**Who needs it and why**
- Small factories and workshops that feed, turn and place small loose parts by hand.
- They want one bench-top unit: a four-axis delta robot in its own frame, with a flexible parts feeder and its controls.
- The buyer runs it daily and pays for its repairs.
- A mid-priced product: cost matters, but not ahead of easy repair. 200 a year.

**Work**
- Payload 0.5 kg by vacuum; usual parts weigh up to 50 g. The tool end carries 40 N downward.
- Tool turns 180° each way.
- 50 cycles a minute with usual parts, placed within 0.2 mm.
- Loose parts picked anywhere on a surface of at least 150 × 100 mm, found in any position.
- Placing area of at least 140 × 50 mm, open to the operator's hands from the front.

**Size and site**
- At most 400 wide, 550 deep and 700 mm high, with arms moving and hoses fitted, without the mains lead.
- At most 35 kg, for two people to lift.
- Dry indoor bench, 10 to 35 °C.

**Connections**
- 230 V, 1,250 W, by an IEC C14 inlet.
- Filtered air at 6 bar, 6 mm tube.
- Suction cups with M5 thread, 12 mm or longer.
- M8 bench bolts; Ethernet.

**Safety and repair**
- Electrical equipment to IEC 60204-1; a stop button, and a connection for the user's guard.
- A stop or power cut drops neither arms nor part.
- A trapped hand can be freed by moving the arms, with the power on or off.
- The buyer's fitter changes bearings, motors and power supplies with ordinary hand tools.

**Maker**
- A general machine builder with its own machining and assembly; suppliers for castings, mouldings, sheet metal, printed parts, springs, electronics, coatings and automation components.

**Design reasoning**

**What one cycle asks**

Fifty cycles a minute leave 1.2 s for each. I plan for lifts at 6 g with usual parts and 5 g with the full payload. The payload and a head of about 0.17 kg then pull 0.67 kg × (5 + 1) × 9.81 m/s² = 39 N with their weight, which fits the brief's 40 N. The robot must reach a parts tray and a placing area, and the operator needs the placing area free.

**An open front**

Four corner posts would be stiffer, but two would stand where the operator loads fixtures. I use a C-frame: two 20 mm posts at the rear, with brackets reaching 155 mm in front of them, between an 18 mm base and a 15 mm top plate. The feeder stands just in front of the posts and the parts are placed in front of it. A separate control cabinet would take bench space and lengthen every motor cable, so the electrics go on top.

The arms point right, rear left and front left. An arm pointing straight back would sweep through a good place for a camera, above the tray and behind the hub. This has a price: the left post needs an 11 mm deep relief for the rear elbow, and the right elbow stands 48.5 mm outside the plates.

**Reach is set by the front corners**

The shoulders lie 44 mm from the centre and the platform's pivots 28 mm. Arms are 125 mm and rods 244 mm between axes. With the cup on the base 77 mm to the right and 90 mm in front of the centre, the rear-left arm hangs 76° below level, within its 80° limit. A 100 mm arm would need about 88° there.

**Flat drives in a pinwheel**

The three servos lie level round the hub. A two-stage planetary gearbox is cheaper, but 8 arcminutes of backlash, common at this size, is 125 × 0.0023 = 0.29 mm at the elbow. That exceeds the whole placing tolerance. A flat strain-wave unit avoids this, and its crossed-roller ring carries the arm without another bearing. The motor's face lies only 28.5 mm from the arm.

At 6 g a level arm accelerates at 58.9 / 0.125 = 471 rad/s². Rotor and wave generator have about 9 × 10⁻⁶ kg m², so they take 9 × 10⁻⁶ × 471 × 51 = 0.22 N m at the motor. If one arm took all 40 N, it would need 5 N m at the shoulder, or 0.14 N m at the motor with 70 % efficiency. Before the arm's own mass, the sum is 0.36 N m. The 100 W servo gives 0.08 N m/A × 6.5 A = 0.52 N m at the drive's set limit, about 18 N m at the arm. The reducer is rated at 5.4 N m. An arm speed of 700°/s asks 5,950 rpm of a 6,000 rpm motor.

A polyurethane buffer backs each arm's upper limit: 18 N m at 80 mm is 225 N, which presses it 2 mm.

**Joints that can be renewed**

Spring-held ball cups are simple, but they can pop off in a crash and their sockets wear. I use pinned universal joints. A 7075 cross shaft turns in two 10 × 15 × 4 bearings, and each fork swings on two flanged 4 × 7 × 2.5 bearings. These slide into their seats, and a pin and an M2.5 screw clamp their inner rings. The shaft's own bearings slide too, on seats 0.01 mm under their bore, and screws beside them keep them in. Pressed on, they would have no play there, but the buyer's fitter couldn't change them with ordinary hand tools.

With the arm level and the platform centred, 18 N m gives 144 N at the elbow and 144 × 244 / 199.1 = 176 N along the rods. That is 44 N for each of four swing bearings. Even one 8 × 6 mm carbon tube alone would see only 176 / 22 mm² = 8 MPa. Forks are bonded 15 mm into the tubes and cross-pinned.

**A head that turns and sucks**

A hollow-shaft stepper, 36 × 19 mm, drives the tool directly, and vacuum passes through its shaft. A 0.5 kg disc 60 mm across has 2.3 × 10⁻⁴ kg m². At 0.04 N m it turns 180° in about 0.27 s. The motor has no encoder, so a vane and a slot sensor give its zero.

A 50 mm cup with about 1,100 mm² of effective area holds 1,100 × 0.08 = 88 N at 0.8 bar. Even at 6 g a 0.5 kg part would need 34 N. Sideways only friction holds, about 0.5 × (88 − 5) = 41 N, so the controller limits heavy parts to 4 g, or 20 N.

**Shaking parts into view**

A bowl feeder needs tooling for each part. A flat tray that shakes, with a backlight and a camera, takes new parts by a change of settings. Two folded leaf springs carry it, and four voice coils lift and rock it. With an estimated 17 N/mm and 0.5 kg moving, it resonates at √(17,000 / 0.5) / 2π = 29 Hz. The coils' 28 N peak alone would move it 1.6 mm, so the full 2 mm needs running near resonance.

**Making 200 sets**

At this volume a cast hub would need a pattern and still have all its seats machined. Frame, hub, arms and platform are therefore milled, which asks for open pockets and internal corners that a cutter can enter. The frame and hub are 6061; the fast-moving arms, shafts, forks and platform are 7075. Round parts are turned. The box is 1.5 mm steel sheet, laser-cut and bent, with reliefs at the flanges' ends. The tray is acetal, so light passes its floor. Motors, reducers, bearings, supplies, drives and pneumatics are bought.

**Power, stopping and cables**

The 48 V, 21 A supply covers three drives at 6.5 A, or 19.5 A. The 24 V supply feeds the rest, about 5.7 A of its 6.5 A. An estimated 85 W of heat in the box would warm the fan's full 38 m³/h by about 7 K.

The stop button and guard socket act on a safety relay, which removes servo torque and lets spring-applied brakes close. The air valve is open at rest, so a stop keeps the vacuum. Shell, lid, rear panel, chassis and top plate each have an earth wire.

Motor cables rise through 24 mm holes in the top plate. The head's two cables and air tube come down the hub's 16 mm bore into a free loop. The cables then follow the right chain's rear rod.

**Assembly and repair**

The robot is built on the bench and hung under the top plate by three M8 screws. The feeder bolts down with four M5. Shell, chassis, supplies, rear panel and lid follow from above and behind. Each power supply sits on its own cradle and lifts out after four screws. A motor comes off sideways with its adapter, while the hub stays in place; the box is opened to draw its cables. The hub's screws lie under the chassis, so removing the hub means emptying the box.

**Check against the brief**

- Width: met, 348 mm from stop button to right elbow.
- Depth: met, about 480 mm with hoses. Height: met, 617 mm over the lid's screws.
- Mass: met by estimate, about 25 kg; to be weighed.
- Payload and tool load of 40 N: to be tested. By calculation the cup holds 0.5 kg within 4 g sideways, and a level arm needs 5 N m before its own mass, against the reducer's 5.4 N m. The tray's corners, off-centre parts and heat in steady duty are open.
- Tool rotation: met, 180° each way, as the shaft has no end stop and the air elbow swivels on it.
- Cycle rate and 0.2 mm placing: to be tested, including the C-frame's flex.
- Picking area: met, 150 × 100 mm, except for narrow parts against the walls. The tray's inside is 167 × 110 mm, but in its rear right corner the platform would reach the post, so parts there must first be shaken out. The left 150 mm end 150 − 83.5 = 66.5 mm right of the centre. With the tool there, the platform's edge is at 66.5 + 28 + 9.5 = 104 mm, and the post's inner face at 110 mm. With a 12 mm cup the 14 mm nozzle holder dips 25 − 12 = 13 mm below the tray's rim, and would touch the wall over parts narrower than itself. For these a longer cup or a lower rim has to be worked out before release.
- Finding parts in any position: to be tested with the buyer's parts. The camera sees 230 × 170 mm, the whole tray.
- Placing area: met, at least 154 × 55 mm. The 70 mm of base in front of the feeder can't be used.
- Mains power: to be tested. 1,073 W out at an assumed 88 % efficiency is about 1,220 W, only 30 W under the limit.
- Connections: met, with a C14 inlet, a 6 mm air port, an M5 thread in the nozzle holder, four M8 bench holes and Ethernet on an M12 socket. Heat at 35 °C and IEC 60204-1: to be tested.
- Holding arms and part: to be tested. Brakes and valve hold without power, but the part stays only while air pressure lasts. A power cut may stop the compressor too, so how long the buyer's stored air feeds the ejector, and whether the vacuum line needs a check valve, must be settled first.
- Freeing a hand: missed with the power off. The brake-release button needs the 24 V supply. Before release the box must get a rechargeable 24 V battery that opens the three brakes when the mains is off, but only while the button is held, so that a power cut still drops no arm. Its capacity has to be worked out from the brakes' current and a place found for it among the electrics, and the buyer will have to renew it. The model doesn't have it yet. With the power on, the force to push the arms is to be tested.
- Repair with hand tools: met for bearings, motors and supplies. The twelve pivot bearings slide off their shafts once the rods and the screws beside the bearings are out. The play this adds, both new and after the rings have worn the aluminium, has to be tested against the 0.2 mm.
- Cost: not costed.

The springs are another weak spot: an estimated 330 MPa at the stops against about 350 MPa for endless life. They need a fatigue test.

design.py (build123d, millimetres) builds the pieces and their assembly, and ends with product, the parts list, where each made piece names the folder of its shop programs. Its other words: bodies: what moves as one, the first standing still; joins: how the copies of a body hold; joints: a tree, each at 0 in the pose drawn; stops: copies that meet at the end of a range; loops: pins that close a linkage; couples: gears, screws, belts and cables; springs: their two ends; cables: drawn only; order: each copy with the way it comes from, and how far; show: about six seconds of the product at work; yearly: how many are made in a year; spec: the ratings, loads, sizes and flows of such a product; drives: what moves each axis; tools: tool points with their payload. Part 1 of 4:

FILE: design.py
"""Desktop delta robot: four axes under a C-frame, with its controller on top and a vibrating feeder below."""
import math

from build123d import *


# ---------------------------------------------------------------- standard sizes
PITCH = {2: 0.4, 2.5: 0.45, 3: 0.5, 4: 0.7, 5: 0.8, 6: 1, 8: 1.25}  # ISO metric coarse
TAP_DRILL = {2: 1.6, 2.5: 2.05, 3: 2.5, 4: 3.3, 5: 4.2, 6: 5, 8: 6.8}
CLEAR = {2: 2.4, 2.5: 2.9, 3: 3.4, 4: 4.5, 5: 5.5, 6: 6.6, 8: 9}
COUNTERBORE = {2: (4.3, 2.2), 2.5: (5, 2.7), 3: (6, 3.2), 5: (9.5, 5.5), 6: (11, 6.5), 8: (14, 8.5)}  # diameter, depth, for ISO 4762
CAP_HEAD = {2: (3.8, 1.5), 2.5: (4.5, 2), 3: (5.5, 2.5), 4: (7, 3), 5: (8.5, 4), 6: (10, 5), 8: (13, 6)}  # ISO 4762: head, key
BUTTON_HEAD = {2.5: (4.7, 1.4, 1.5), 3: (5.7, 1.65, 2), 4: (7.6, 2.2, 2.5)}  # ISO 7380: head, height, key
RUN_OUT = 3  # pitches of tap drill under a blind thread
LEAD_IN, SEAT_LEAD_IN, CABLE_EDGE = 0.3, 0.5, 1
PILOT_PLAY = 0.03
DOWEL, DOWEL_L, DOWEL_DEPTH = 5, 16, 9  # ISO 2338
SIDES = (1, -1)
LOW = (Align.CENTER, Align.CENTER, Align.MIN)
HIGH = (Align.CENTER, Align.CENTER, Align.MAX)


def polar(radius, angle, centre=(0, 0)):
    return centre[0] + radius * math.cos(math.radians(angle)), centre[1] + radius * math.sin(math.radians(angle))


def ring(radius, count, start=0):
    return [polar(radius, start + 360 * k / count) for k in range(count)]


def turned(point, angle):
    return polar(point[1], angle + 90, polar(point[0], angle))


def pairs(x, *ys):
    return [(side * x, y) for y in ys for side in SIDES]


# ---------------------------------------------------------------- frame
WIDTH, REAR = 260, 262
FOOT_D, FOOT_H, FOOT_STUD = 32, 18, 10
BASE_T, BASE_FRONT, BASE_CORNER, BASE_REAR_CORNER = 18, -105, 30, 1
FEET = pairs(100, -75) + pairs(85, 232)
BENCH_HOLES = pairs(115, -45) + pairs(50, 240)
FIXTURE_M4, FIXTURE_M3 = pairs(82, -41, -91), pairs(33, -22, 27)
POST_H, POST_T, POST_FRONT = 420, 20, 181
POST_X = (WIDTH - POST_T) / 2
BRACKET_TIP, BRACKET_T, BRACKET_ROOT, POST_KNEE = 26, 21, 115, 252
WINDOW_FRONT, WINDOW_REAR, WINDOW_R = 208, 247, 3.5
LOWER_WINDOW, UPPER_WINDOW, UPPER_WINDOW_FRONT = (24, 190), (211, 394), 148
POST_FOOT_SCREWS, POST_WINDOW_SCREW, POST_FOOT_DOWELS = (191, 254), 238, (204, 222)
POST_TOP_SCREWS, POST_TOP_DOWELS = (38, 90, 180, 252), (64, 220)
ELBOW_ROOM, ELBOW_ROOM_W, ELBOW_ROOM_DEPTH = ((134, 330), (122, 392)), 34, 11  # in the left post, for the rear elbow
TOP_T, TOP_FRONT, TOP_CHAMFER = 15, -123, 20
Z_BASE = FOOT_H + BASE_T
Z_TOP = Z_BASE + POST_H
Z_DECK = Z_TOP + TOP_T

# ---------------------------------------------------------------- linkage
CHAINS = (0, 120, 240)  # each chain has its own x outward and y along its shoulder, toward its motor
SHOULDER_R, SHOULDER_DROP, ARM_L, ROD_L, PLATFORM_R, ROD_SPACING = 44, 80, 125, 244, 28, 57
ARM_UP, ARM_DOWN = 30, 80
Z_SHOULDER = Z_TOP - SHOULDER_DROP
ROD_RUN = SHOULDER_R + ARM_L - PLATFORM_R
ROD_DROP = math.sqrt(ROD_L ** 2 - ROD_RUN ** 2)
Z_PLATFORM = Z_SHOULDER - ROD_DROP
# The arms' backs meet buffers under the top plate 0.9 degrees past their limit, 80 mm out: 18 N m is 225 N, and presses them 2 mm
PAD_D, PAD_H, PAD_STUD, PAD_POCKET, PAD_R = 15, 15, 6, (18, 6), 118

# ---------------------------------------------------------------- hub
BLADE_IN, BLADE_OUT = 2, 18
BLADE_ROOT = (BLADE_OUT + BLADE_IN / 2) / math.cos(math.radians(30))
CHEEK_REACH, CHEEK_H, CHEEK_CHAMFER, CHEEK_TOP_R, CHEEK_LOW_R = 84.5, 42, 23, 7, 12
COLUMN_D = 102
HUB_SPIGOT_D, HUB_SPIGOT_H, HUB_BORE = 28, 5, 16
HUB_SCREWS, HUB_DOWEL = [turned((38, 10), a) for a in CHAINS], (25, 10)
SEAT_FLOOR, OUTPUT_HOLE, ROOT_RELIEF = 9, 54, 59
CABLE_DROP, CABLE_HOLE = (26, 46), 24  # the drives' plugs pass beside the other cables
CABLE_HOLES = [turned(CABLE_DROP, a) for a in CHAINS]

# ---------------------------------------------------------------- shoulder drive; z runs along the chain's y
REDUCER_D, REDUCER_PCD, RATIO = 74, 67, 51  # flat strain wave unit, size 14, output on the circular spline
BRIM_TOP, OUTPUT_D, OUTPUT_PILOT, OUTPUT_PCD, SPLINE_D = 20, 52, 38, 45, 36
REDUCER_SCREWS, ADAPTER_SCREWS = ring(REDUCER_PCD / 2, 8, 22.5), ring(REDUCER_PCD / 2, 4, 45)
ROOT_SCREWS = ring(OUTPUT_PCD / 2, 12, 22)
VANE_SCREWS = ROOT_SCREWS[2:4]
SUNK_ROOT_SCREWS = [p for p in ROOT_SCREWS if p not in VANE_SCREWS]
ROOT_DOWEL_TURN, ROOT_DOWEL_DEPTH = 187, 4
ROOT_DOWEL = polar(OUTPUT_PCD / 2, ROOT_DOWEL_TURN)
DIAMOND_PIN, DIAMOND_HEAD = (3, 8), (2.97, 4.3, 0.8)  # diameter, length and land of its head: the spigot centres the arm, and the pin only clocks it
RING_SCREWS = ring(REDUCER_PCD / 2, 2)  # they hold the reducer while the arm is fitted
ADAPTER_D, ADAPTER_SKIRT, MOTOR_FACE = 78, 18.3, 28.5
ADAPTER_LIP, LIP_ROOM = (76.5, 16), (77, 2.5)  # one bore centres motor and flexspline on the bearing ring
SEAL_BORE, SEAL_CORD, SEAL_GROOVE = 56, 1.5, (2, 1.15)
SEAL_MEAN = SEAL_BORE + SEAL_CORD
THIN_CORD, THIN_GROOVE = 1, (1.25, 0.8)  # O-rings round the servo's pilot, the arm's spigot and the air elbow's stud
SERVO, SERVO_PILOT, SERVO_SHAFT, SERVO_SHAFT_L = 40, 30, 8, 25  # the standard 40 mm servo flange
SERVO_SCREWS, SERVO_TIES = ring(23, 2, 45), ring(23, 2, 135)
SERVO_THREAD, SERVO_TAP_DRILL = 6.6, 7.7  # blind, so that the grease stays in
STATOR_AT, BRAKE_AT, ENCODER_AT, SERVO_END = 33, 77, 93, 123
POWER_PLUG, ENCODER_PLUG = (70, 93, 15), (100, 118, 6)  # from, to, height
SERVO_BEARINGS = (27.5, 77.5)
SERVO_DOT, SERVO_DOTS = (2.4, 0.8), (((MOTOR_FACE + STATOR_AT) / 2, 9), (ENCODER_AT - 2.5, 8))  # grub screws in the flange's and the brake's side: along, up
KEY, KEY_AT, KEY_L = 3, 6, 10  # DIN 6885

# ---------------------------------------------------------------- upper arm; z = 0 is its ribbed face
ARM_T, ROOT_R, TIP_R, TIP_W, TIP_CORNER, BOSS_FROM = 10, 28.5, 9.5, 20, 3, 114
ARM_KNEE, ARM_BACK, BELLY_R = 77, (105, 20), 103
RIM, RIB, POCKET_DEPTH, POCKET_R, RECESS_DEPTH = 2.4, 2.2, 7.5, 1.1, 0.6
RIB_NODES = [(17, 30), (35, -12), (49.5, 28), (63.5, -1), (76.5, 27), (88, 0), (99.5, 21), (109, -2), (117, 15)]
ARM_SPIGOT_D, ARM_SPIGOT_H, ARM_DIMPLE = OUTPUT_PILOT - PILOT_PLAY, 1.8, (35, 2.5)  # the dimple is wider than the wave generator
PADS = [turned((PAD_R, -ARM_T / 2), a) for a in CHAINS]
PIVOT_BEARING, PIVOT_PLAY = (10, 15, 4), 0.01  # 6700; it slides onto its shaft, so that it can be changed by hand
SHIM_D, SHIM_T = 12, 0.2  # picked from 0.1 to 0.3 so that the keeper screws leave no end play
KEEPER_R = 9.4
ARM_KEEPERS, LUG_KEEPERS = ring(KEEPER_R, 2, 135), ring(KEEPER_R, 2, 45)

# ---------------------------------------------------------------- home block, drawn along the arm at its upper limit
BLOCK_OUTLINE, BLOCK_T = [(11, 31.5), (23, 31.5), (27, 42), (18, 47), (11, 47)], 6
BLOCK_SCREW, BLOCK_SUNK_SCREW = (17, 35.3), (19.3, 41.7)
UPSTAND_T, UPSTAND_FROM, UPSTAND_H = 2.5, 39.5, 20
VANE_T = 1
VANE_OUTLINE = [(7, 17.5), (11, 20.5), (19, 33), (6.5, 37.5), (5, 28), (-1, 28), (-14, 24), (-11, 15.5)]
VANE_PLANE = BLADE_IN + ARM_T + VANE_T / 2
SENSOR_SCREWS = [(43.3, VANE_PLANE + side * 4) for side in SIDES]

# ---------------------------------------------------------------- cross shafts, forks, rods
SWING_BEARING, SWING_FLANGE = (4, 7, 2.5), (8.2, 0.6)  # MF74
SHAFT_COLLAR, SHAFT_END_D, SHAFT_SEAT_END, TONGUE_FROM = 11.2, 9.8, 11, 15.5
TONGUE_D, TONGUE_T, LAND_D, FORK_GAP = 10, 5, 4.9, 5.8
LAND_SPAN = TONGUE_T + 2 * LEAD_IN  # the lands' flanks are the fork's lead-in
FORK_W, FORK_B, FORK_L, FORK_ROUND, FORK_SLOT = 11.6, 10, 18, 14.5, 13
SWING_SPAN = LAND_SPAN + 2 * SWING_BEARING[2]
TUBE_D, TUBE_BORE, GLUE_GAP, BOND_L = 8, 6, 0.15, 15
ROD_PIN, ROD_PIN_AT = 2, 6  # ISO 8752
FLANGE_SEAT_D, FLANGE_PLAY = 8.4, 0.02  # the bearings slide into H7 bores from outside, and their flanges hold the fork between them
FLANGE_SEAT = SWING_SPAN / 2 - SWING_FLANGE[1] - FLANGE_PLAY
PIN_HEAD, PIN_SLOT, PIN_PLAY, PIN_THREAD = (LAND_D, 1.4), (1, 0.6), 0.02, 2.5

# ---------------------------------------------------------------- platform and head; z = 0 is the lugs' axes
PLATE_D, PLATE_TOP, PLATE_FILLET = 40, -3, 2.2
STEPPER_D, STEPPER_H, STEPPER_PILOT = 36, 19, 16
STEPPER_TOP = PLATE_TOP + STEPPER_H
STEPPER_SCREWS = ring(13, 4, -25)
SPINDLE_D, SPINDLE_TOP, SPINDLE_END, SPINDLE_END_D, SPINDLE_FLAT, AIR_BORE = 7, 25.3, -16, 6, 2.5, 3
NOZZLE_D, NOZZLE_TOP, NOZZLE_TIP, NOZZLE_RING, NOZZLE_GROOVE = 14, -6, -26.5, -20.3, (11, 2.2)
NOZZLE_SEAT, NOZZLE_SCREW, NOZZLE_TURN = -17.15, -12, 318
CUP_L = 12  # the shortest cup, a stock 20 mm one with M5: with it the platform stays over the tray's rim
SPINDLE_HEX = (9, 3.8)
HEAD_VANE_T, HEAD_VANE_D, HEAD_VANE_REACH, HEAD_VANE_W, HEAD_VANE_TURN = THIN_GROOVE[1], 12.5, 15, 3, 50
HEAD_VANE_JAWS = (SPINDLE_HEX[0] + PILOT_PLAY, 2)  # they straddle two flats of the spindle, which clock and centre the vane
HEAD_VANE_HOLE = 7.4  # the groove of the air elbow's O-ring
HEAD_BLOCK_FROM, HEAD_BLOCK, HEAD_BLOCK_TURN = 8.5, (16, 12, 6), 20
HEAD_BLOCK_SCREWS, HEAD_SENSOR_SCREWS = [(11.6, 3 * s) for s in SIDES], [(21.8, 3.5 * s) for s in SIDES]
ROD_TIES, TIED_CABLES = (148, 204), 7  # along the first chain's rear rod
TIED_SENSOR = (-3.8, 4.1)  # the sensor's cable lies in the groove between rod and motor cable, under both ties
LEAD_PLUG_L = 16  # under the lower tie, where the head motor's own leads begin
ELBOW_HEX, ELBOW_AXIS, ELBOW_D, ELBOW_REACH, ELBOW_TURN, AIR_TUBE = 7, 16, 12.5, 21, 330, 6

# ---------------------------------------------------------------- control box; z = 0 is the top plate's upper face
SHEET, BEND_R = 1.5, 1.5
BEND_OUT = SHEET + BEND_R
BOX_FRONT, BOX_REAR, BOX_H, BOX_CHAMFER = -113, 246.5, 142.5, 13
WALL_GAP, RELIEF = 0.5, 1.5  # a relief at each end of a flange
TOE = 10
LIP, SOLE = 14, 24  # flanges under the lid and at the rear, and under the sides
TOE_X = 103  # the toe stops short of the corners' die
SIDE_LIP, SIDE_SOLE = (-86, 230), (-60, 230)
REAR_LIP_Z = (8, BOX_H - 8)
LID_SCREWS = pairs(121, -81, 70, 222)
LID_CORNER = 6
TOE_SCREWS, SOLE_SCREWS = pairs(75, BOX_FRONT - 5.8), pairs(111, -50, 70, 205)
HEEL_SCREWS = pairs(110, BOX_REAR + SHEET + 5.8)
PANEL_SCREWS = pairs(121, 22, BOX_H - 22)
CLINCH_HOLE, EARTH_STUD = 4.2, 4
INLET_AT, INLET_CUT = (88, 62), (27.5, 47.5)  # IEC 60320 C14
FAN_AT, FAN, FAN_T, FAN_BORE, FAN_FLANGE = (0, 100), 60, 25, 57, 4
FAN_SCREWS = [(FAN_AT[0] + x, FAN_AT[1] + y) for x, y in pairs(25, -25, 25)]
FAN_SLOTS = [((FAN_AT[0] + x, FAN_AT[1]), 2 * math.floor(math.sqrt((FAN_BORE / 2) ** 2 - x * x))) for x in range(-24, 25, 6)]
SLOT_W = 3.5
VENTS, VENT = [(x, -93) for x in range(-42, 57, 14)], (30, 8)  # cooling air enters through the top plate's front and leaves by the fan
STOP_AT, STOP_HOLE = (0, 35), 22.3  # y and z in the left wall, in sight and reach from the front; 22 mm control station hole
RELEASE_AT, RELEASE_HOLE, RELEASE_WELL = (92, -98), 16.2, (24, 4)  # the 16 mm brake release button, sunk under the top plate's front corner
SOCKETS, SOCKET_HOLE = [(-88, 32), (-62, 32), (-36, 32)], 16.2  # M12 sockets: feeder, guard, Ethernet
AIR_UNIT, AIR_X = (14, 28, 30), -68  # all compressed air stays outside the box, on the rear panel
VALVE_AT, EJECTOR_AT, FILTER_AT = AIR_UNITS_AT = [(AIR_X, z) for z in (54, 90, 126)]
AIR_LEADS_AT, SMALL_GROMMET = (AIR_X, 72), (7, 10, 14)  # bore, hole, flange
UNION_AT, UNION_HOLE = (45, 120), 12.2
PANEL_EARTH, SHELL_EARTH, LID_EARTH, FRAME_EARTH = (46, 30), (114, 221), (40, 190), (-12, 226)  # on pads that are masked from paint and anodising

# ---------------------------------------------------------------- chassis and electrics
CHASSIS_LIFT, CHASSIS_X, CHASSIS_Y, UPRIGHT_H = 10, 112, (-95, 215), 124
UPRIGHT_LEG, UPRIGHT_END, UPRIGHT_FROM = -20, 14, 46  # it carries the IO board, and is cut away round the stop button
CHASSIS_NOTCH = (78, -85)  # round the release button
Z_CHASSIS = Z_DECK + CHASSIS_LIFT
Z_FLOOR = Z_CHASSIS + SHEET
CHASSIS_SCREWS = pairs(95, 208) + [(-75, 12), (58, -45), (20, -70)]
GROMMET, CORD_GRIP = (19, 25, 29), (15, 20, 25)  # bore, hole, flange; both are split, and go on round cables that have their plugs
HEAD_BUNDLE = {"motor": (1.5, 3.5, 6.5), "sensor": (-5, 1, 3), "tube": (0, -4, AIR_TUBE)}  # x, y and diameter in the hub's bore
MOTOR_SUPPLY, MOTOR_SUPPLY_AT, MOTOR_SUPPLY_HOLES = (240, 115, 41), (50, 62), pairs(90, -35, 35)
LOGIC_SUPPLY, LOGIC_SUPPLY_AT, LOGIC_SUPPLY_HOLES = (159, 97, 30), (109.5, 58.5), pairs(58.5, -38.5, 38.5)  # washers keep its screws within the 2 mm that they may enter
SUPPLY_ENDS = {MOTOR_SUPPLY: 9, LOGIC_SUPPLY: 7}
CRADLE_FOOT, CRADLE_EAR, CRADLE_HOLES = 36, 12, (12, 28)  # each supply is wired on the bench, on a cradle that is screwed down from above
IO_BOARD, IO_BOARD_AT, IO_BOARD_HOLES, IO_STANDOFF = (100, 70), (-38, 83), pairs(45, -30, 30), 8
PCB, BOARD_CORNER = 1.6, 2
FOOT_TAB = 3
SERVO_DRIVE, SERVO_DRIVES_AT = (22, 92, 76), [(-30, 78), (-59, 78), (-1, 78)]
STEPPER_DRIVE, STEPPER_DRIVE_AT = (22, 72, 56), (54, 40)
SHUNT, SHUNT_AT = (22, 48, 56), (26, 98)
CONTROLLER, CONTROLLER_AT, CONTROLLER_HOLES = (100, 72, 38), (-46, -55), pairs(54, -25, 25)
RAIL_Y, RAIL_L, RAIL_SCREWS = 175, 134, pairs(62, 175)  # EN 60715 top-hat rail, 35 x 7.5
BREAKER, BREAKER_X, RELAY, RELAY_X = (36, 80, 68), 36, (22.5, 80, 72), -47
TERMINAL, TERMINALS_X, FUSE_TERMINAL_X, EARTH_TERMINAL_X = (6.2, 48, 38), (-18, -11.5, -5, 1.5, -31), -24.5, 12  # 24 V, its return, 48 V, its return, switched 24 V
CHASSIS_EARTH, WASHER_T, TERMINAL_T = (100, 190), 0.5, 0.8


def tab_holes(size, at=(0, 0)):
    """The two screw holes in the foot of a book-shaped unit."""
    return [(at[0], at[1] + side * (size[1] / 2 + 5)) for side in SIDES]


def cradle_holes(supply):
    """The four screw holes in the ears of a supply's cradle."""
    return [(x, end * (supply[0] + CRADLE_EAR) / 2) for x in CRADLE_HOLES for end in SIDES]


UNIT_SCREWS = [p for at in SERVO_DRIVES_AT for p in tab_holes(SERVO_DRIVE, at)] + tab_holes(STEPPER_DRIVE, STEPPER_DRIVE_AT) + tab_holes(SHUNT, SHUNT_AT)
UNIT_SCREWS += [(CONTROLLER_AT[0] + x, CONTROLLER_AT[1] + y) for x, y in CONTROLLER_HOLES]
AIR_SCREWS = [(x + along, z) for x, z in AIR_UNITS_AT for _, along in tab_holes(AIR_UNIT)]
MOTOR_SUPPLY_SCREWS = [(y, MOTOR_SUPPLY_AT[1] + z) for y, z in MOTOR_SUPPLY_HOLES]
LOGIC_SUPPLY_SCREWS = [(y, LOGIC_SUPPLY_AT[1] + z) for y, z in LOGIC_SUPPLY_HOLES]
CRADLE_SCREWS = [(side * (CHASSIS_X - x), at[0] + y) for side, size, at in ((1, MOTOR_SUPPLY, MOTOR_SUPPLY_AT), (-1, LOGIC_SUPPLY, LOGIC_SUPPLY_AT)) for x, y in cradle_holes(size)]
CHASSIS_NUT_HOLES = UNIT_SCREWS + RAIL_SCREWS + CRADLE_SCREWS
IO_STANDOFFS = [(IO_BOARD_AT[0] + y, IO_BOARD_AT[1] + z) for y, z in IO_BOARD_HOLES]

# ---------------------------------------------------------------- feeder; z = 0 is the base plate's upper face
FEEDER_Y = 102.5
FEEDER_FOOT, FEEDER_FOOT_R, FEEDER_SCREWS = (232, 135, 9), 5, pairs(110, -50, 50)
HOUSING, COVER_T, WALL_T = (184, 130, 41), 3, 9
WALL_FLANGE, WALL_BLEND, WALL_SCREWS = (12, 3), 3, pairs(98.5, -35, 35)
COVER_SCREWS, COVER_NOTCH, FEEDER_CABLE = pairs(87, 9, 35.5), (-76.5, 10), 5
CARRIER, TRAY_CORNER = (181, 124, 6), 4
CARRIER_WINDOW, CARRIER_PAD, WINDOW_CORNER = (165, 108), 6, 6.5  # the backlight's window, with a pad round each post
TRAY_H, TRAY_WALL, TRAY_DEPTH, TRAY_POCKET_R = 30, 7, 25, 10.5
TRAY_SCREWS, TRAY_SINK = pairs(85.5, -57, 57), 5
COILS, COIL_D, COIL_H, COIL_PITCH, STROKE = pairs(70, -44, 44), 25, 22, 16, 2
COIL_STEM, COIL_GAP = (8, 7), 1  # diameter and flats; the movers have no guides, and float in their air gaps
COIL_SCREWS = [(x, y + side * COIL_PITCH / 2) for x, y in COILS for side in SIDES]
# Two folded leaf springs, each held at its middle, carry the tray and let it rise, pitch and roll. Two legs run out to each end bar, and a tongue comes back from it to the coil
LEAF, LEAF_T, LEAF_CORNER = (23, 120), 0.8, 4
LEAF_ROOT, LEAF_LEG, LEAF_BAR, LEAF_TONGUE = 10, 3.5, 6, 8  # widths
LEAF_LIFT, LEAF_HOLE, LEAF_PITCH, TRAY_POST = 25, 3.2, 9, 20
LEAF_X, LEAF_REACH = COILS[-2]
LEAF_STANDOFFS = [(side * LEAF_X + way * LEAF_PITCH / 2, 0) for side in SIDES for way in SIDES]
Z_LEAF = FEEDER_FOOT[2] + LEAF_LIFT
CARRIER_AT = Z_LEAF + LEAF_T + WASHER_T + TRAY_POST
FEEDER_BOARD, FEEDER_BOARD_HOLES, BOARD_LIFT, LIGHT_LIFT = (104, 96), pairs(46, -42, 42), 8, 20
LIGHT_BOARD, POST_ROOM = (162, 120), 10
Z_FEEDER_BOARD = FEEDER_FOOT[2] + BOARD_LIFT
Z_LIGHT_BOARD = Z_FEEDER_BOARD + PCB + LIGHT_LIFT

# ---------------------------------------------------------------- camera, behind the hub and clear of the rear rods; it sees 230 x 170, the whole tray
CAMERA, CAMERA_AT, CAMERA_DROP, LENS = (29, 29, 42), (-4, 90), 24, (28, 33)
C_MOUNT = 25.4  # 1-32 UN
CAMERA_POST, CAMERA_POST_PITCH, CAMERA_SCREWS = (24, 12, 58), 14, (6, 26)  # the screws' depths under the camera's back
CAMERA_POST_AT = (CAMERA_AT[0], CAMERA_AT[1] + (CAMERA[1] + CAMERA_POST[1]) / 2)
CAMERA_POST_HOLES = pairs(CAMERA_POST_PITCH / 2, 0)
CAMERA_POST_SCREWS = [(CAMERA_POST_AT[0] + x, CAMERA_POST_AT[1] + y) for x, y in CAMERA_POST_HOLES]

# thread depths
DEPTH = {"foot": 11, "fixture": 8, "feeder": 10, "post": 13, "window": 13, "hub": 15, "reducer": 8, "home": 6, "keeper": 6, "box": 7, "chassis": 9, "cover": 7, "camera": 12, "pin": 5.8, "tip": 5.5}


def drilled(d, depth):
    """A hole that goes only inward from each current location."""
    Cylinder(d / 2, depth, align=HIGH, mode=Mode.SUBTRACT)


def blind_thread(d, depth):
    drilled(d, depth)
    drilled(TAP_DRILL[d], depth + RUN_OUT * PITCH[d])


def sunk(d, through):
    """A clearance hole with a counterbore for a cap screw."""
    drilled(CLEAR[d], through)
    drilled(*COUNTERBORE[d])


def lead_in(d, size=LEAD_IN):
    Cone(d / 2, d / 2 + size, size, align=HIGH, mode=Mode.SUBTRACT)


def on(z, points):
    return Locations(*[(x, y, z) for x, y in points])


def under(z, points):
    return Locations(*[Location((x, y, z), (180, 0, 0)) for x, y in points])


def facing(point, out, x_dir=None):
    return Plane(point, x_dir=x_dir, z_dir=out).location


def near(shapes, *points):
    return [min(shapes, key=lambda s: (s.center() - Vector(p)).length) for p in points]


# ================================================================ frame
def base_outline():
    with BuildSketch() as plan:
        with Locations((0, (BASE_FRONT + REAR) / 2)):
            Rectangle(WIDTH, REAR - BASE_FRONT)
        fillet(plan.vertices().group_by(Axis.Y)[0], BASE_CORNER)
        fillet(plan.vertices().group_by(Axis.Y)[-1], BASE_REAR_CORNER)
    return plan.sketch


def make_base_plate():
    outline = base_outline()
    with BuildPart() as plate:
        extrude(outline, BASE_T)
        with on(BASE_T, BENCH_HOLES):
            sunk(8, BASE_T)
        with on(BASE_T, FIXTURE_M4):
            blind_thread(4, DEPTH["fixture"])
        with on(BASE_T, FIXTURE_M3):
            blind_thread(3, DEPTH["fixture"])
        with on(BASE_T, [(x, FEEDER_Y + y) for x, y in FEEDER_SCREWS]):
            blind_thread(5, DEPTH["feeder"])
        with on(BASE_T, pairs(POST_X, POST_WINDOW_SCREW)):
            blind_thread(6, DEPTH["window"])
        with on(BASE_T, pairs(POST_X, *POST_FOOT_DOWELS)):
            drilled(DOWEL, DOWEL_DEPTH)
        with under(0, pairs(POST_X, *POST_FOOT_SCREWS)):
            sunk(6, BASE_T)
        with under(0, FEET):
            blind_thread(6, DEPTH["foot"])
    return plate.part


def post_outline():
    """Seen from the side: x is the frame's y, y the height over the base."""
    under_bracket = POST_H - BRACKET_T
    with BuildSketch() as side:
        Polygon((POST_FRONT, 0), (REAR, 0), (REAR, POST_H), (BRACKET_TIP, POST_H), (BRACKET_TIP, under_bracket), (BRACKET_ROOT, under_bracket), (POST_FRONT, POST_KNEE), align=None)
        fillet(near(side.vertices(), (BRACKET_TIP, under_bracket)), 6)
        fillet(near(side.vertices(), (BRACKET_ROOT, under_bracket)), 10)
        fillet(near(side.vertices(), (POST_FRONT, POST_KNEE)), 60)
    return side.sketch


def post_windows():
    low, high = UPPER_WINDOW
    knee = high - (WINDOW_FRONT - UPPER_WINDOW_FRONT) * (POST_H - BRACKET_T - POST_KNEE) / (POST_FRONT - BRACKET_ROOT)
    with BuildSketch() as windows:
        with Locations((WINDOW_FRONT, LOWER_WINDOW[0])):
            Rectangle(WINDOW_REAR - WINDOW_FRONT, LOWER_WINDOW[1] - LOWER_WINDOW[0], align=Align.MIN)
        Polygon((WINDOW_FRONT, low), (WINDOW_REAR, low), (WINDOW_REAR, high), (UPPER_WINDOW_FRONT, high), (WINDOW_FRONT, knee), align=None)
        fillet(windows.vertices(), WINDOW_R)
    return windows.sketch


def elbow_room():
    start, end = (Vector(p) for p in ELBOW_ROOM)
    with BuildSketch() as room:
        SlotCenterPoint((start + end) / 2, end, ELBOW_ROOM_W)
    return room.sketch


def make_right_post():
    outline, windows = post_outline(), post_windows()
    end = lambda height, way, ys: Locations(*[facing((y, height, POST_T / 2), (0, way, 0)) for y in ys])
    with BuildPart() as post:
        extrude(outline, POST_T)
        extrude(windows, POST_T, mode=Mode.SUBTRACT)
        for height, way, screws, dowels in ((0, -1, POST_FOOT_SCREWS, POST_FOOT_DOWELS), (POST_H, 1, POST_TOP_SCREWS, POST_TOP_DOWELS)):
            with end(height, way, screws):
                blind_thread(6, DEPTH["post"])
            with end(height, way, dowels):
                drilled(DOWEL, DOWEL_DEPTH)
        with end(0, -1, [POST_WINDOW_SCREW]):
            drilled(CLEAR[6], LOWER_WINDOW[0] + 1)
    return post.part


def make_left_post():
    plain, room = make_right_post(), elbow_room()
    with BuildPart() as post:
        add(plain)
        extrude(Pos(0, 0, POST_T) * room, -ELBOW_ROOM_DEPTH, mode=Mode.SUBTRACT)
    return post.part


def top_outline():
    with BuildSketch() as plan:
        with Locations((0, (TOP_FRONT + REAR) / 2)):
            Rectangle(WIDTH, REAR - TOP_FRONT)
        chamfer(plan.vertices().group_by(Axis.Y)[0], TOP_CHAMFER)
        fillet(plan.vertices(), 1)
    return plan.sketch


def vent_slots():
    with BuildSketch() as slots:
        with Locations(*VENTS):
            SlotOverall(*VENT, rotation=90)
    return slots.sketch


def make_top_plate():
    outline, vents = top_outline(), vent_slots()
    with BuildPart() as plate:
        extrude(outline, TOP_T)
        extrude(vents, TOP_T, mode=Mode.SUBTRACT)
        with under(0, PADS):
            drilled(*PAD_POCKET)
            drilled(4, TOP_T)
        with under(0, [RELEASE_AT]):
            drilled(*RELEASE_WELL)
            drilled(RELEASE_HOLE, TOP_T)
        with on(TOP_T, CAMERA_POST_SCREWS):
            sunk(5, TOP_T)
        with on(TOP_T, pairs(POST_X, *POST_TOP_SCREWS)):
            sunk(6, TOP_T)
        with on(TOP_T, HUB_SCREWS):
            sunk(8, TOP_T)
        with on(TOP_T, TOE_SCREWS + SOLE_SCREWS + HEEL_SCREWS):
            blind_thread(3, DEPTH["box"])
        with on(TOP_T, CHASSIS_SCREWS + [FRAME_EARTH]):
            blind_thread(4, DEPTH["chassis"])
        with under(0, pairs(POST_X, *POST_TOP_DOWELS) + [HUB_DOWEL]):
            drilled(DOWEL, DOWEL_DEPTH)
        for d, points in ((HUB_SPIGOT_D, [(0, 0)]), (CABLE_HOLE, CABLE_HOLES)):
            with on(TOP_T, points):
                drilled(d, TOP_T)
                lead_in(d, CABLE_EDGE)
            with under(0, points):
                lead_in(d, CABLE_EDGE)
    return plate.part


def make_foot():
    with BuildPart() as foot:
        Cone(FOOT_D / 2 - 1, FOOT_D / 2, FOOT_H, align=HIGH)
        fillet(foot.edges().sort_by(Axis.Z)[0], 2)
        Cylinder(3, FOOT_STUD, align=LOW)
    return foot.part


def make_stop_pad():
    with BuildPart() as pad:
        Cylinder(PAD_D / 2, PAD_H, align=HIGH)
        fillet(pad.edges().sort_by(Axis.Z)[0], 2)
        Cylinder(2, PAD_STUD, align=LOW)
    return pad.part


def make_camera_post():
    """z = 0 is its top; the camera lies on its front."""
    with BuildPart() as post:
        Box(*CAMERA_POST, align=HIGH)
        with on(0, CAMERA_POST_HOLES):
            blind_thread(5, DEPTH["camera"])
        with Locations(*[facing((0, CAMERA_POST[1] / 2, -CAMERA_DROP - z), (0, 1, 0)) for z in CAMERA_SCREWS]):
            sunk(3, CAMERA_POST[1])
    return post.part


CAMERA_PLUG, CAMERA_THREAD = (12, 11), 4.5


def make_camera():
    """z = 0 is its back, with the angled plug of its cable."""
    with BuildPart() as camera:
        Box(*CAMERA, align=HIGH)
        chamfer(camera.edges().filter_by(Axis.Z), 1.5)
        Cylinder(CAMERA_PLUG[0] / 2, CAMERA_PLUG[1], align=LOW)
        with under(-CAMERA[2], [(0, 0)]):
            drilled(C_MOUNT, 12)
        with Locations(*[facing((0, CAMERA[1] / 2, -z), (0, 1, 0)) for z in CAMERA_SCREWS]):
            drilled(3, CAMERA_THREAD)
    return camera.part


def make_lens():
    with BuildPart() as lens:
        Cylinder(LENS[0] / 2, LENS[1], align=HIGH)
        Cylinder(C_MOUNT / 2, 4, align=LOW)
        with under(-LENS[1], [(0, 0)]):
            drilled(LENS[0] - 4, 3)
    return lens.part


# ================================================================ hub and shoulder drives
def hub_plan():
    blade = [(BLADE_ROOT, BLADE_IN), (CHEEK_REACH, BLADE_IN), (CHEEK_REACH, BLADE_OUT)]
    with BuildSketch() as plan:
        Polygon(*[turned(p, a) for a in CHAINS for p in blade], align=None)
    return plan.sketch


def cheek_outline():
    """A cheek seen along its shoulder, from the hub's centre line outward."""
    chin = [(CHEEK_REACH - CHEEK_CHAMFER, -CHEEK_H), (CHEEK_REACH, CHEEK_CHAMFER - CHEEK_H)]
    with BuildSketch() as side:
        Polygon((0, -CHEEK_H), *chin, (CHEEK_REACH, CHEEK_H), (0, CHEEK_H), align=None)
        fillet(near(side.vertices(), *chin), CHEEK_LOW_R)
        fillet(near(side.vertices(), (CHEEK_REACH, CHEEK_H)), CHEEK_TOP_R)
    return side.sketch


HOME_SCREWS = [turned(p, ARM_UP) for p in (BLOCK_SCREW, BLOCK_SUNK_SCREW)]


def make_hub():
    """z = 0 is the height of the shoulders."""
    plan, cheek = hub_plan(), cheek_outline()
    with BuildPart() as hub:
        extrude(Pos(0, 0, -CHEEK_H) * plan, CHEEK_H + SHOULDER_DROP)
        Cylinder(COLUMN_D / 2, 2 * SHOULDER_DROP, mode=Mode.INTERSECT)
        for a in CHAINS:
            extrude(Rot(0, 0, a) * Plane.XZ.offset(-BLADE_OUT).location * cheek, BLADE_OUT - BLADE_IN)
        with Locations((0, 0, SHOULDER_DROP)):
            Cylinder((HUB_SPIGOT_D - PILOT_PLAY) / 2, HUB_SPIGOT_H, align=LOW)
        chamfer(hub.edges().sort_by(Axis.Z)[-1], SEAT_LEAD_IN)
        for a in CHAINS:
            outer = Rot(0, 0, a) * facing((SHOULDER_R, BLADE_OUT, 0), (0, 1, 0), (-1, 0, 0))
            inner = Rot(0, 0, a) * facing((SHOULDER_R, BLADE_IN, 0), (0, -1, 0), (1, 0, 0))
            with Locations(outer):
                drilled(REDUCER_D, BLADE_OUT - SEAT_FLOOR)
                drilled(*LIP_ROOM)
                with on(-LIP_ROOM[1], [(0, 0)]):
                    Cone(REDUCER_D / 2, REDUCER_D / 2 + LEAD_IN, SEAT_LEAD_IN, align=HIGH, mode=Mode.SUBTRACT)  # lead-in
                drilled(OUTPUT_HOLE, BLADE_OUT - BLADE_IN)
                with on(SEAT_FLOOR - BLADE_OUT, REDUCER_SCREWS):
                    blind_thread(3, DEPTH["reducer"])
                with on(SEAT_FLOOR - BLADE_OUT, RING_SCREWS):
                    blind_thread(2.5, DEPTH["reducer"])
            with Locations(inner):
                Cylinder(ROOT_RELIEF / 2, 2 * ARM_T, align=LOW, mode=Mode.SUBTRACT)
                with on(0, HOME_SCREWS):
                    blind_thread(3, DEPTH["home"])
        with on(SHOULDER_DROP, HUB_SCREWS):
            blind_thread(8, DEPTH["hub"])
        with on(SHOULDER_DROP, [HUB_DOWEL]):
            drilled(DOWEL, DOWEL_DEPTH)
        Hole(HUB_BORE / 2)
        with Locations((0, 0, SHOULDER_DROP + HUB_SPIGOT_H), Location((0, 0, -CHEEK_H), (180, 0, 0))):
            lead_in(HUB_BORE, CABLE_EDGE)
    return hub.part


def revolved(points):
    """The half section (radius, z) of a round piece."""
    with BuildSketch(Plane.XZ) as section:
        Polygon(*points, align=None)
    return section.sketch


def band(inner, outer, start, end):
    return revolved([(inner / 2, start), (outer / 2, start), (outer / 2, end), (inner / 2, end)])


def make_motor_adapter():
    r, skirt, pilot, c, edge = ADAPTER_D / 2, REDUCER_D / 2, SERVO_PILOT / 2, LEAD_IN, SEAT_LEAD_IN
    (groove_w, groove_depth), (lip_d, lip) = SEAL_GROOVE, ADAPTER_LIP
    section = revolved([(pilot, BRIM_TOP), (skirt, BRIM_TOP), (skirt, lip + c), (skirt + c, lip), (lip_d / 2, lip), (lip_d / 2, ADAPTER_SKIRT), (r, ADAPTER_SKIRT), (r, MOTOR_FACE - edge), (r - edge, MOTOR_FACE), (pilot, MOTOR_FACE)])
    groove = band(SEAL_MEAN - groove_w, SEAL_MEAN + groove_w, BRIM_TOP, BRIM_TOP + groove_depth)
    thick = MOTOR_FACE - BRIM_TOP
    with BuildPart() as adapter:
        revolve(section)
        revolve(groove, mode=Mode.SUBTRACT)
        with on(MOTOR_FACE, REDUCER_SCREWS):
            drilled(CLEAR[3], thick)
        with on(MOTOR_FACE, ADAPTER_SCREWS):
            sunk(3, thick)
        with on(MOTOR_FACE, SERVO_SCREWS):
            drilled(4, SERVO_THREAD)
            drilled(TAP_DRILL[4], SERVO_TAP_DRILL)
        with Locations((0, 0, MOTOR_FACE)):
            drilled(SERVO_PILOT + 2 * THIN_GROOVE[0], THIN_GROOVE[1])
        with Locations((0, 0, MOTOR_FACE - THIN_GROOVE[1])):
            lead_in(SERVO_PILOT)
    return adapter.part


RACE_R, RACE_Z, ROLLER = 26.5, 14.2, 2.6  # the crossed rollers' track


def race(play):
    size = ROLLER + play
    return revolved([(RACE_R - size, RACE_Z), (RACE_R, RACE_Z - size), (RACE_R + size, RACE_Z), (RACE_R, RACE_Z + size)])


def make_reducer_ring():
    """The outer ring of the crossed roller bearing, with its rollers."""
    section, rollers, seal_seat = band(OUTPUT_D + 0.1, REDUCER_D - 0.02, SEAT_FLOOR, BLADE_OUT), race(0), band(OUTPUT_D, OUTPUT_D + 6, SEAT_FLOOR, SEAT_FLOOR + 2)
    with BuildPart() as outer:
        revolve(section)
        revolve(rollers)
        revolve(seal_seat, mode=Mode.SUBTRACT)
        with on(BLADE_OUT, REDUCER_SCREWS):
            drilled(CLEAR[3], BLADE_OUT)
        with on(BLADE_OUT, ADAPTER_SCREWS):
            drilled(3, 7)
        with on(BLADE_OUT, RING_SCREWS):
            sunk(2.5, BLADE_OUT)
    return outer.part


def make_reducer_seal():
    r = OUTPUT_D / 2
    section = revolved([(r, SEAT_FLOOR + 1.4), (r + 2, SEAT_FLOOR + 0.6), (r + 2, SEAT_FLOOR + 0.1), (r + 3, SEAT_FLOOR + 0.1), (r + 3, SEAT_FLOOR + 2), (r, SEAT_FLOOR + 2)])
    with BuildPart() as seal:
        revolve(section)
    return seal.part


def make_flexspline():
    r, top = SPLINE_D / 2, BRIM_TOP - 0.6
    section = revolved([(r - 0.8, 2.3), (r - 0.05, 2.3), (r - 0.05, 8), (r - 0.4, 9), (r - 0.4, top - 0.5), (RACE_R, top - 0.5), (RACE_R, BLADE_OUT), (REDUCER_D / 2 - 0.01, BLADE_OUT), (REDUCER_D / 2 - 0.01, BRIM_TOP), (RACE_R, BRIM_TOP), (RACE_R, top), (r - 0.8, top)])
    with BuildPart() as spline:
        revolve(section)
        with on(BRIM_TOP, REDUCER_SCREWS + ADAPTER_SCREWS):
            drilled(CLEAR[3], BRIM_TOP - BLADE_OUT)
        with on(BRIM_TOP, RING_SCREWS):
            drilled(COUNTERBORE[2.5][0], BRIM_TOP - BLADE_OUT)
    return spline.part


OUTPUT_HOLES = [(-x, y) for x, y in ROOT_SCREWS]


def make_circular_spline():
    """The output: circular spline and inner bearing ring in one."""
    r, pilot = SPLINE_D / 2, OUTPUT_PILOT / 2
    section, track = revolved([(pilot, 0), (OUTPUT_D / 2, 0), (OUTPUT_D / 2, 17.5), (r + 1.5, 17.5), (r + 1.5, 8), (r, 8), (r, 2.2), (pilot, 2.2)]), race(0.04)
    with BuildPart() as output:
        revolve(section)
        revolve(track, mode=Mode.SUBTRACT)
        with under(0, OUTPUT_HOLES):
            drilled(3, 7)
        with under(0, [(-ROOT_DOWEL[0], ROOT_DOWEL[1])]):
            drilled(3, ROOT_DOWEL_DEPTH + 0.5)
    return output.part


SHAFT_TIP = MOTOR_FACE - SERVO_SHAFT_L
CAM_FACE = SHAFT_TIP - 1.5


def make_wave_generator():
    r, bore = SPLINE_D / 2 - 0.83, SERVO_SHAFT / 2
    section = revolved([(CLEAR[3] / 2, CAM_FACE), (7, CAM_FACE), (7, 4), (12, 4), (12, 2.5), (r, 2.5), (r, 8), (12, 8), (12, 6.5), (7, 6.5), (7, 17), (bore, 17), (bore, SHAFT_TIP), (CLEAR[3] / 2, SHAFT_TIP)])
    with BuildPart() as cam:
        revolve(section)
        with Locations((0, bore, KEY_AT - 0.5)):
            Box(KEY, 2.8, 12, align=LOW, mode=Mode.SUBTRACT)
    return cam.part


def make_key():
    with BuildPart() as key:
        with BuildSketch(Plane.XZ.offset(-(SERVO_SHAFT / 2 + 1.2))):
            with Locations((0, KEY_AT + KEY_L / 2)):
                SlotOverall(KEY_L, KEY, rotation=90)
        extrude(amount=KEY)
    return key.part


def servo_section(z, grooved=True):
    """The servo's frame. Winding, rotor, bearings, brake disc and encoder board lie inside it"""
    with BuildSketch(Plane.XY.offset(z)) as section:
        RectangleRounded(SERVO, SERVO, 3)
        if grooved:
            with Locations(*[(1.25 * x, 1.25 * y) for x, y in SERVO_SCREWS]):
                RectangleRounded(16, 16, 4, mode=Mode.SUBTRACT)
    return section.sketch


def servo_dot(k):
    along, up = SERVO_DOTS[k]
    return facing((-SERVO / 2, up, along), (-1, 0, 0))


def make_servo_dot():
    with BuildPart() as head:
        Cylinder(SERVO_DOT[0] / 2, SERVO_DOT[1], align=HIGH)
        with BuildSketch():
            RegularPolygon(SERVO_DOT[0] / 4, 6, major_radius=False)
        extrude(amount=-SERVO_DOT[1] / 2, mode=Mode.SUBTRACT)
    return head.part


def make_servo_flange():
    section = servo_section(MOTOR_FACE, grooved=False)
    with BuildPart() as flange:
        extrude(section, STATOR_AT - MOTOR_FACE)
        with Locations((0, 0, MOTOR_FACE)):
            Cylinder(SERVO_PILOT / 2 - 0.01, 2.5, align=HIGH)
        with Locations((0, 0, STATOR_AT)):
            drilled(16, STATOR_AT - SERVO_BEARINGS[0])
            drilled(SERVO_SHAFT + 0.6, 10)
        with on(STATOR_AT, SERVO_SCREWS):
            drilled(CLEAR[4], 10)
        with Locations(servo_dot(0)):
            drilled(*SERVO_DOT)
    return flange.part


def make_servo_housing():
    section = servo_section(STATOR_AT)
    with BuildPart() as housing:
        extrude(section, BRAKE_AT - STATOR_AT)
        with on(BRAKE_AT, [(0, 0)]):
            drilled(35, BRAKE_AT - STATOR_AT)
        chamfer(housing.faces().sort_by(Axis.Z)[-1].outer_wire().edges(), 0.3)
    return housing.part


def make_servo_winding():
    a, b = STATOR_AT + 2, BRAKE_AT - 2
    section = revolved([(11, a), (16, a), (16, a + 5), (17.5, a + 5), (17.5, b - 5), (16, b - 5), (16, b), (11, b), (11, b - 5), (9.4, b - 5), (9.4, a + 5), (11, a + 5)])
    with BuildPart() as winding:
        revolve(section)
    return winding.part


def make_servo_brake():
    """The rear end shield with its holding brake and the power plug."""
    section, (start, end, high) = servo_section(BRAKE_AT), POWER_PLUG
    with BuildPart() as plug:
        with Locations((0, SERVO / 2, (start + end) / 2 - 0.2)):
            Box(19, high, end - start - 0.4, align=(Align.CENTER, Align.MIN, Align.CENTER))
        fillet(plug.edges().filter_by(Axis.Z).group_by(Axis.Y)[-1], 3)
    with BuildPart() as brake:
        extrude(section, ENCODER_AT - BRAKE_AT)
        chamfer(brake.faces().sort_by(Axis.Z)[-1].outer_wire().edges(), 0.4)
        add(plug.part)
        with under(BRAKE_AT, [(0, 0)]):
            drilled(SERVO_SHAFT + 0.6, ENCODER_AT - BRAKE_AT)
            drilled(16, SERVO_BEARINGS[1] + 5 - BRAKE_AT)
        with Locations((0, 0, ENCODER_AT - 2)):
            drilled(29, 2.4)  # room for the brake disc
        with Locations(servo_dot(1)):
            drilled(*SERVO_DOT)
    return brake.part

def make_servo_encoder():
    section, (start, end, high) = servo_section(ENCODER_AT), ENCODER_PLUG
    with BuildPart() as cap:
        extrude(section, SERVO_END - ENCODER_AT)
        fillet(cap.faces().sort_by(Axis.Z)[-1].outer_wire().edges(), 0.6)
        with Locations((0, SERVO / 2, (start + end) / 2)):
            Box(17, high, end - start, align=(Align.CENTER, Align.MIN, Align.CENTER))
        with on(SERVO_END, SERVO_TIES):
            drilled(6, 2.5)
        with Locations((0, 0, SERVO_END)):
            drilled(28, 0.3)
        with under(ENCODER_AT, [(0, 0)]):
            drilled(34, SERVO_END - ENCODER_AT - 2.5)
        with Locations((0, 0, ENCODER_AT + 12)):
            Cylinder(17.2, PCB, align=LOW)  # the encoder's board
    return cap.part


def make_servo_cap_screw():
    with BuildPart() as head:
        Cylinder(2.4, 2.4, align=LOW)
        fillet(head.edges().sort_by(Axis.Z)[-1], 0.8)
        with Locations((0, 0, 2.4)):
            Box(2.6, 0.6, 1.6, mode=Mode.SUBTRACT)
            Box(0.6, 2.6, 1.6, mode=Mode.SUBTRACT)
    return head.part


def make_servo_bearing():
    section = band(SERVO_SHAFT + 0.04, 16, 0, 5)
    with BuildPart() as bearing:
        revolve(section)
    return bearing.part


def make_servo_rotor():
    r, a, b, disc, end = SERVO_SHAFT / 2, SERVO_BEARINGS[0] + 5.03, SERVO_BEARINGS[1] - 0.03, ENCODER_AT - 4, ENCODER_AT + 10.5
    section = revolved([(0, SHAFT_TIP), (r - 0.4, SHAFT_TIP), (r, SHAFT_TIP + 0.4), (r, a), (5, a), (5, a + 7), (9, a + 7), (9, b - 7), (5, b - 7), (5, b), (r, b), (r, disc), (14, disc), (14, disc + 1.6), (r, disc + 1.6), (r, end - 1), (12, end - 1), (12, end), (0, end)])
    key = make_key()
    with BuildPart() as rotor:
        revolve(section)
        add(key, mode=Mode.SUBTRACT)
        with under(SHAFT_TIP, [(0, 0)]):
            drilled(3, 6.5)
    return rotor.part


# ================================================================ upper arm and home switch
def belly_centre():
    """The belly's arc touches the root's circle and the tip's."""
    a, b = BELLY_R + ROOT_R, BELLY_R + TIP_R
    x = (a * a - b * b + ARM_L ** 2) / (2 * ARM_L)
    return Vector(x, -math.sqrt(a * a - x * x))


def arm_outline():
    centre, tip = belly_centre(), Vector(ARM_L, 0)
    on_root, on_tip = centre.normalized() * ROOT_R, tip + (centre - tip).normalized() * TIP_R
    crown, corner = polar(TIP_R, 60, (ARM_L, 0)), (ARM_L + TIP_R, -TIP_R)
    with BuildSketch() as side:
        with BuildLine():
            ThreePointArc((0, ROOT_R), (-ROOT_R, 0), on_root)
            RadiusArc(on_root, on_tip, BELLY_R)
            RadiusArc(on_tip, (ARM_L, -TIP_R), -TIP_R)
            FilletPolyline((ARM_L, -TIP_R), corner, (ARM_L + TIP_R, 0), radius=TIP_CORNER)
            RadiusArc((ARM_L + TIP_R, 0), crown, -TIP_R)
            ThreePointArc(crown, ARM_BACK, (ARM_KNEE, ROOT_R))
            Line((ARM_KNEE, ROOT_R), (0, ROOT_R))
        make_face()
    return Sketch([f if f.normal_at().Z > 0 else -f for f in side.faces()])


def arm_field(root_r, end):
    """The arm's side inside its rim, between the root and the tip boss."""
    outline = arm_outline()
    with BuildSketch() as field:
        add(outline)
        offset(amount=-RIM)
        Circle(root_r, mode=Mode.SUBTRACT)
        with Locations((end, 0)):
            Rectangle(ARM_L, ARM_L, align=(Align.MIN, Align.CENTER), mode=Mode.SUBTRACT)
    return field.sketch


def arm_pockets():
    field = arm_field(ROOT_R + 0.5, BOSS_FROM - 1.3)
    with BuildSketch() as pockets:
        add(field)
        for a, b in zip(RIB_NODES[1:], RIB_NODES[2:]):
            run = Vector(b) - Vector(a)
            with Locations((Vector(a) + Vector(b)) / 2):
                Rectangle(run.length + 2 * RIB, RIB, rotation=math.degrees(math.atan2(run.Y, run.X)), mode=Mode.SUBTRACT)
    cells = [f for f in pockets.faces() if f.area > 30]
    return Sketch([offset(offset(f, -POCKET_R), POCKET_R).face() for f in cells])


def arm_recess():
    return Sketch([offset(offset(arm_field(ROOT_R - 1, BOSS_FROM + 1), -2), 2).face()])


def tip_boss():
    outline = arm_outline()
    with BuildSketch() as boss:
        add(outline)
        with Locations((BOSS_FROM, 0)):
            Rectangle(ARM_L, ARM_L, align=(Align.MIN, Align.CENTER), mode=Mode.INTERSECT)
    return boss.sketch


def pivot_seat(keepers):
    """At each current location, on a face of a tip or lug: half the bearing bore and two holes for keeper screws."""
    drilled(PIVOT_BEARING[1], TIP_W / 2)
    lead_in(PIVOT_BEARING[1])
    with on(0, keepers):
        blind_thread(2.5, DEPTH["keeper"])


def make_upper_arm():
    outline, boss, pockets, recess = arm_outline(), tip_boss(), arm_pockets(), arm_recess()
    groove = band(ARM_SPIGOT_D, ARM_SPIGOT_D + 2 * THIN_GROOVE[0], 0, THIN_GROOVE[1])
    with BuildPart() as arm:
        extrude(outline, ARM_T, dir=(0, 0, 1))
        extrude(boss, TIP_W - ARM_T, dir=(0, 0, -1))
        Cylinder(ARM_SPIGOT_D / 2, ARM_SPIGOT_H, align=HIGH)
        chamfer(near(arm.faces(), (0, 0, -ARM_SPIGOT_H))[0].edges(), LEAD_IN)
        revolve(groove, mode=Mode.SUBTRACT)
        extrude(pockets, POCKET_DEPTH, dir=(0, 0, 1), mode=Mode.SUBTRACT)
        extrude(Pos(0, 0, ARM_T) * recess, RECESS_DEPTH, dir=(0, 0, -1), mode=Mode.SUBTRACT)
        with on(ARM_T, SUNK_ROOT_SCREWS):
            sunk(3, ARM_T)
        with on(ARM_T, VANE_SCREWS):
            drilled(CLEAR[3], ARM_T)
        with under(0, [ROOT_DOWEL]):
            drilled(3, ROOT_DOWEL_DEPTH)
        with under(-ARM_SPIGOT_H, [(0, 0)]):
            drilled(ARM_DIMPLE[0], ARM_DIMPLE[1] + ARM_SPIGOT_H)
        with on(ARM_T, [(ARM_L, 0)]):
            pivot_seat(ARM_KEEPERS)
        with under(ARM_T - TIP_W, [(ARM_L, 0)]):
            pivot_seat([(x, -y) for x, y in ARM_KEEPERS])
    return arm.part


def vane_outline():
    with BuildSketch() as shape:
        Polygon(*VANE_OUTLINE, align=None)
        fillet(shape.vertices(), 1)
        with Locations(*VANE_SCREWS):
            Circle(CLEAR[3] / 2, mode=Mode.SUBTRACT)
    return shape.sketch


def make_home_vane():
    outline = vane_outline()
    with BuildPart() as vane:
        extrude(outline, VANE_T)
    return vane.part


BLOCK_BACK, BLOCK_TOP = BLOCK_OUTLINE[0][0], BLOCK_OUTLINE[-1][1]


def make_home_block():
    with BuildPart() as block:
        with BuildSketch():
            Polygon(*BLOCK_OUTLINE, align=None)
        extrude(amount=BLOCK_T)
        with Locations((BLOCK_BACK, UPSTAND_FROM, 0)):
            Box(UPSTAND_T, BLOCK_TOP - UPSTAND_FROM, UPSTAND_H, align=Align.MIN)
        with on(BLOCK_T, [BLOCK_SCREW]):
            drilled(CLEAR[3], BLOCK_T)
        with on(BLOCK_T, [BLOCK_SUNK_SCREW]):
            sunk(3, BLOCK_T)
        with Locations(*[facing((BLOCK_BACK, y, z), (-1, 0, 0)) for y, z in SENSOR_SCREWS]):
            drilled(CLEAR[2], UPSTAND_T)
    return block.part


def make_home_sensor():
    with BuildPart() as sensor:
        with Locations((BLOCK_BACK - 3, BLOCK_TOP, VANE_PLANE)):
            Box(6, 14.5, 13.4, align=(Align.CENTER, Align.MAX, Align.CENTER))
        with Locations((BLOCK_BACK - 3, UPSTAND_FROM + 0.5, VANE_PLANE)):
            Box(6, 10, 5, align=(Align.CENTER, Align.MAX, Align.CENTER), mode=Mode.SUBTRACT)
        with Locations(*[facing((BLOCK_BACK, y, z), (1, 0, 0)) for y, z in SENSOR_SCREWS]):
            drilled(2, 6)
    return sensor.part


# ================================================================ cross shafts, forks and rods
def shaft_section():
    seat, end, collar, tip = (PIVOT_BEARING[0] - PIVOT_PLAY) / 2, SHAFT_END_D / 2, TIP_W / 2 - PIVOT_BEARING[2] - SHIM_T, (ROD_SPACING + TONGUE_D + 1) / 2
    half = [(SHAFT_COLLAR / 2, collar), (seat, collar), (seat, SHAFT_SEAT_END), (end, SHAFT_SEAT_END + 0.4), (end, tip), (0, tip)]
    return [(r, -z) for r, z in half[::-1]] + half


def shaft_outline():
    """Seen along the swing pins: the tongues' ends are round."""
    with BuildSketch(Plane.YZ) as side:
        SlotCenterToCenter(ROD_SPACING, TONGUE_D, rotation=90)
        Rectangle(2 * SHAFT_COLLAR, 2 * TONGUE_FROM)
    return side.sketch


def make_cross_shaft():
    """The swing pins lie along x."""
    section, outline = revolved(shaft_section()), shaft_outline()
    with BuildPart() as shaft:
        revolve(section)
        extrude(outline, SHAFT_COLLAR, both=True, mode=Mode.INTERSECT)
        with Locations(*[(x * (TONGUE_T / 2 + 2), 0, z * (TONGUE_FROM + 10)) for x in SIDES for z in SIDES]):
            Box(4, 2 * SHAFT_COLLAR, 20, mode=Mode.SUBTRACT)
        with Locations(*[facing((x * TONGUE_T / 2, 0, z * ROD_SPACING / 2), (x, 0, 0)) for x in SIDES for z in SIDES]):
            Cone(LAND_D / 2 + LEAD_IN, LAND_D / 2, LEAD_IN, align=LOW)  # lands for the inner rings
        with Locations(*[Location((0, 0, z * ROD_SPACING / 2), (0, 90, 0)) for z in SIDES]):
            Hole(SWING_BEARING[0] / 2)
    return shaft.part


def fork_section():
    r, spigot, end = FORK_ROUND / 2, (TUBE_BORE - GLUE_GAP) / 2, FORK_L + BOND_L
    return [(0, -FORK_B / 2), (r, -FORK_B / 2), (r, FORK_L), (spigot, FORK_L), (spigot, end - 0.5), (spigot - 0.5, end), (0, end)]


def fork_outline():
    with BuildSketch(Plane.YZ) as side:
        Circle(FORK_B / 2)
        Rectangle(FORK_B, FORK_L + BOND_L, align=(Align.CENTER, Align.MIN))
    return side.sketch


def fork_gap():
    with BuildSketch(Plane.XZ) as gap:
        SlotOverall(2 * FORK_SLOT, FORK_GAP, rotation=90)
    return gap.sketch


def make_fork():
    """The swing pin lies along x, the rod along z."""
    section, outline, gap = revolved(fork_section()), fork_outline(), fork_gap()
    with BuildPart() as fork:
        revolve(section)
        extrude(outline, FORK_W / 2, both=True, mode=Mode.INTERSECT)
        extrude(gap, FORK_B, both=True, mode=Mode.SUBTRACT)
        with Locations(*[facing((side * FORK_W / 2, 0, 0), (side, 0, 0)) for side in SIDES]):
            drilled(SWING_BEARING[1], FORK_W / 2)
            drilled(FLANGE_SEAT_D, FORK_W / 2 - FLANGE_SEAT)
            with on(FLANGE_SEAT - FORK_W / 2, [(0, 0)]):
                lead_in(SWING_BEARING[1])
        with Locations(facing((0, 0, FORK_L + ROD_PIN_AT), (0, 1, 0))):
            Hole(ROD_PIN / 2)
    return fork.part


def make_rod():
    length = ROD_L - 2 * FORK_L
    section = band(TUBE_BORE, TUBE_D, 0, length)
    with BuildPart() as tube:
        revolve(section)
        with Locations(*[facing((0, 0, z), (0, 1, 0)) for z in (ROD_PIN_AT, length - ROD_PIN_AT)]):
            Hole(ROD_PIN / 2)
    return tube.part


PIN_L = SWING_SPAN - 0.2
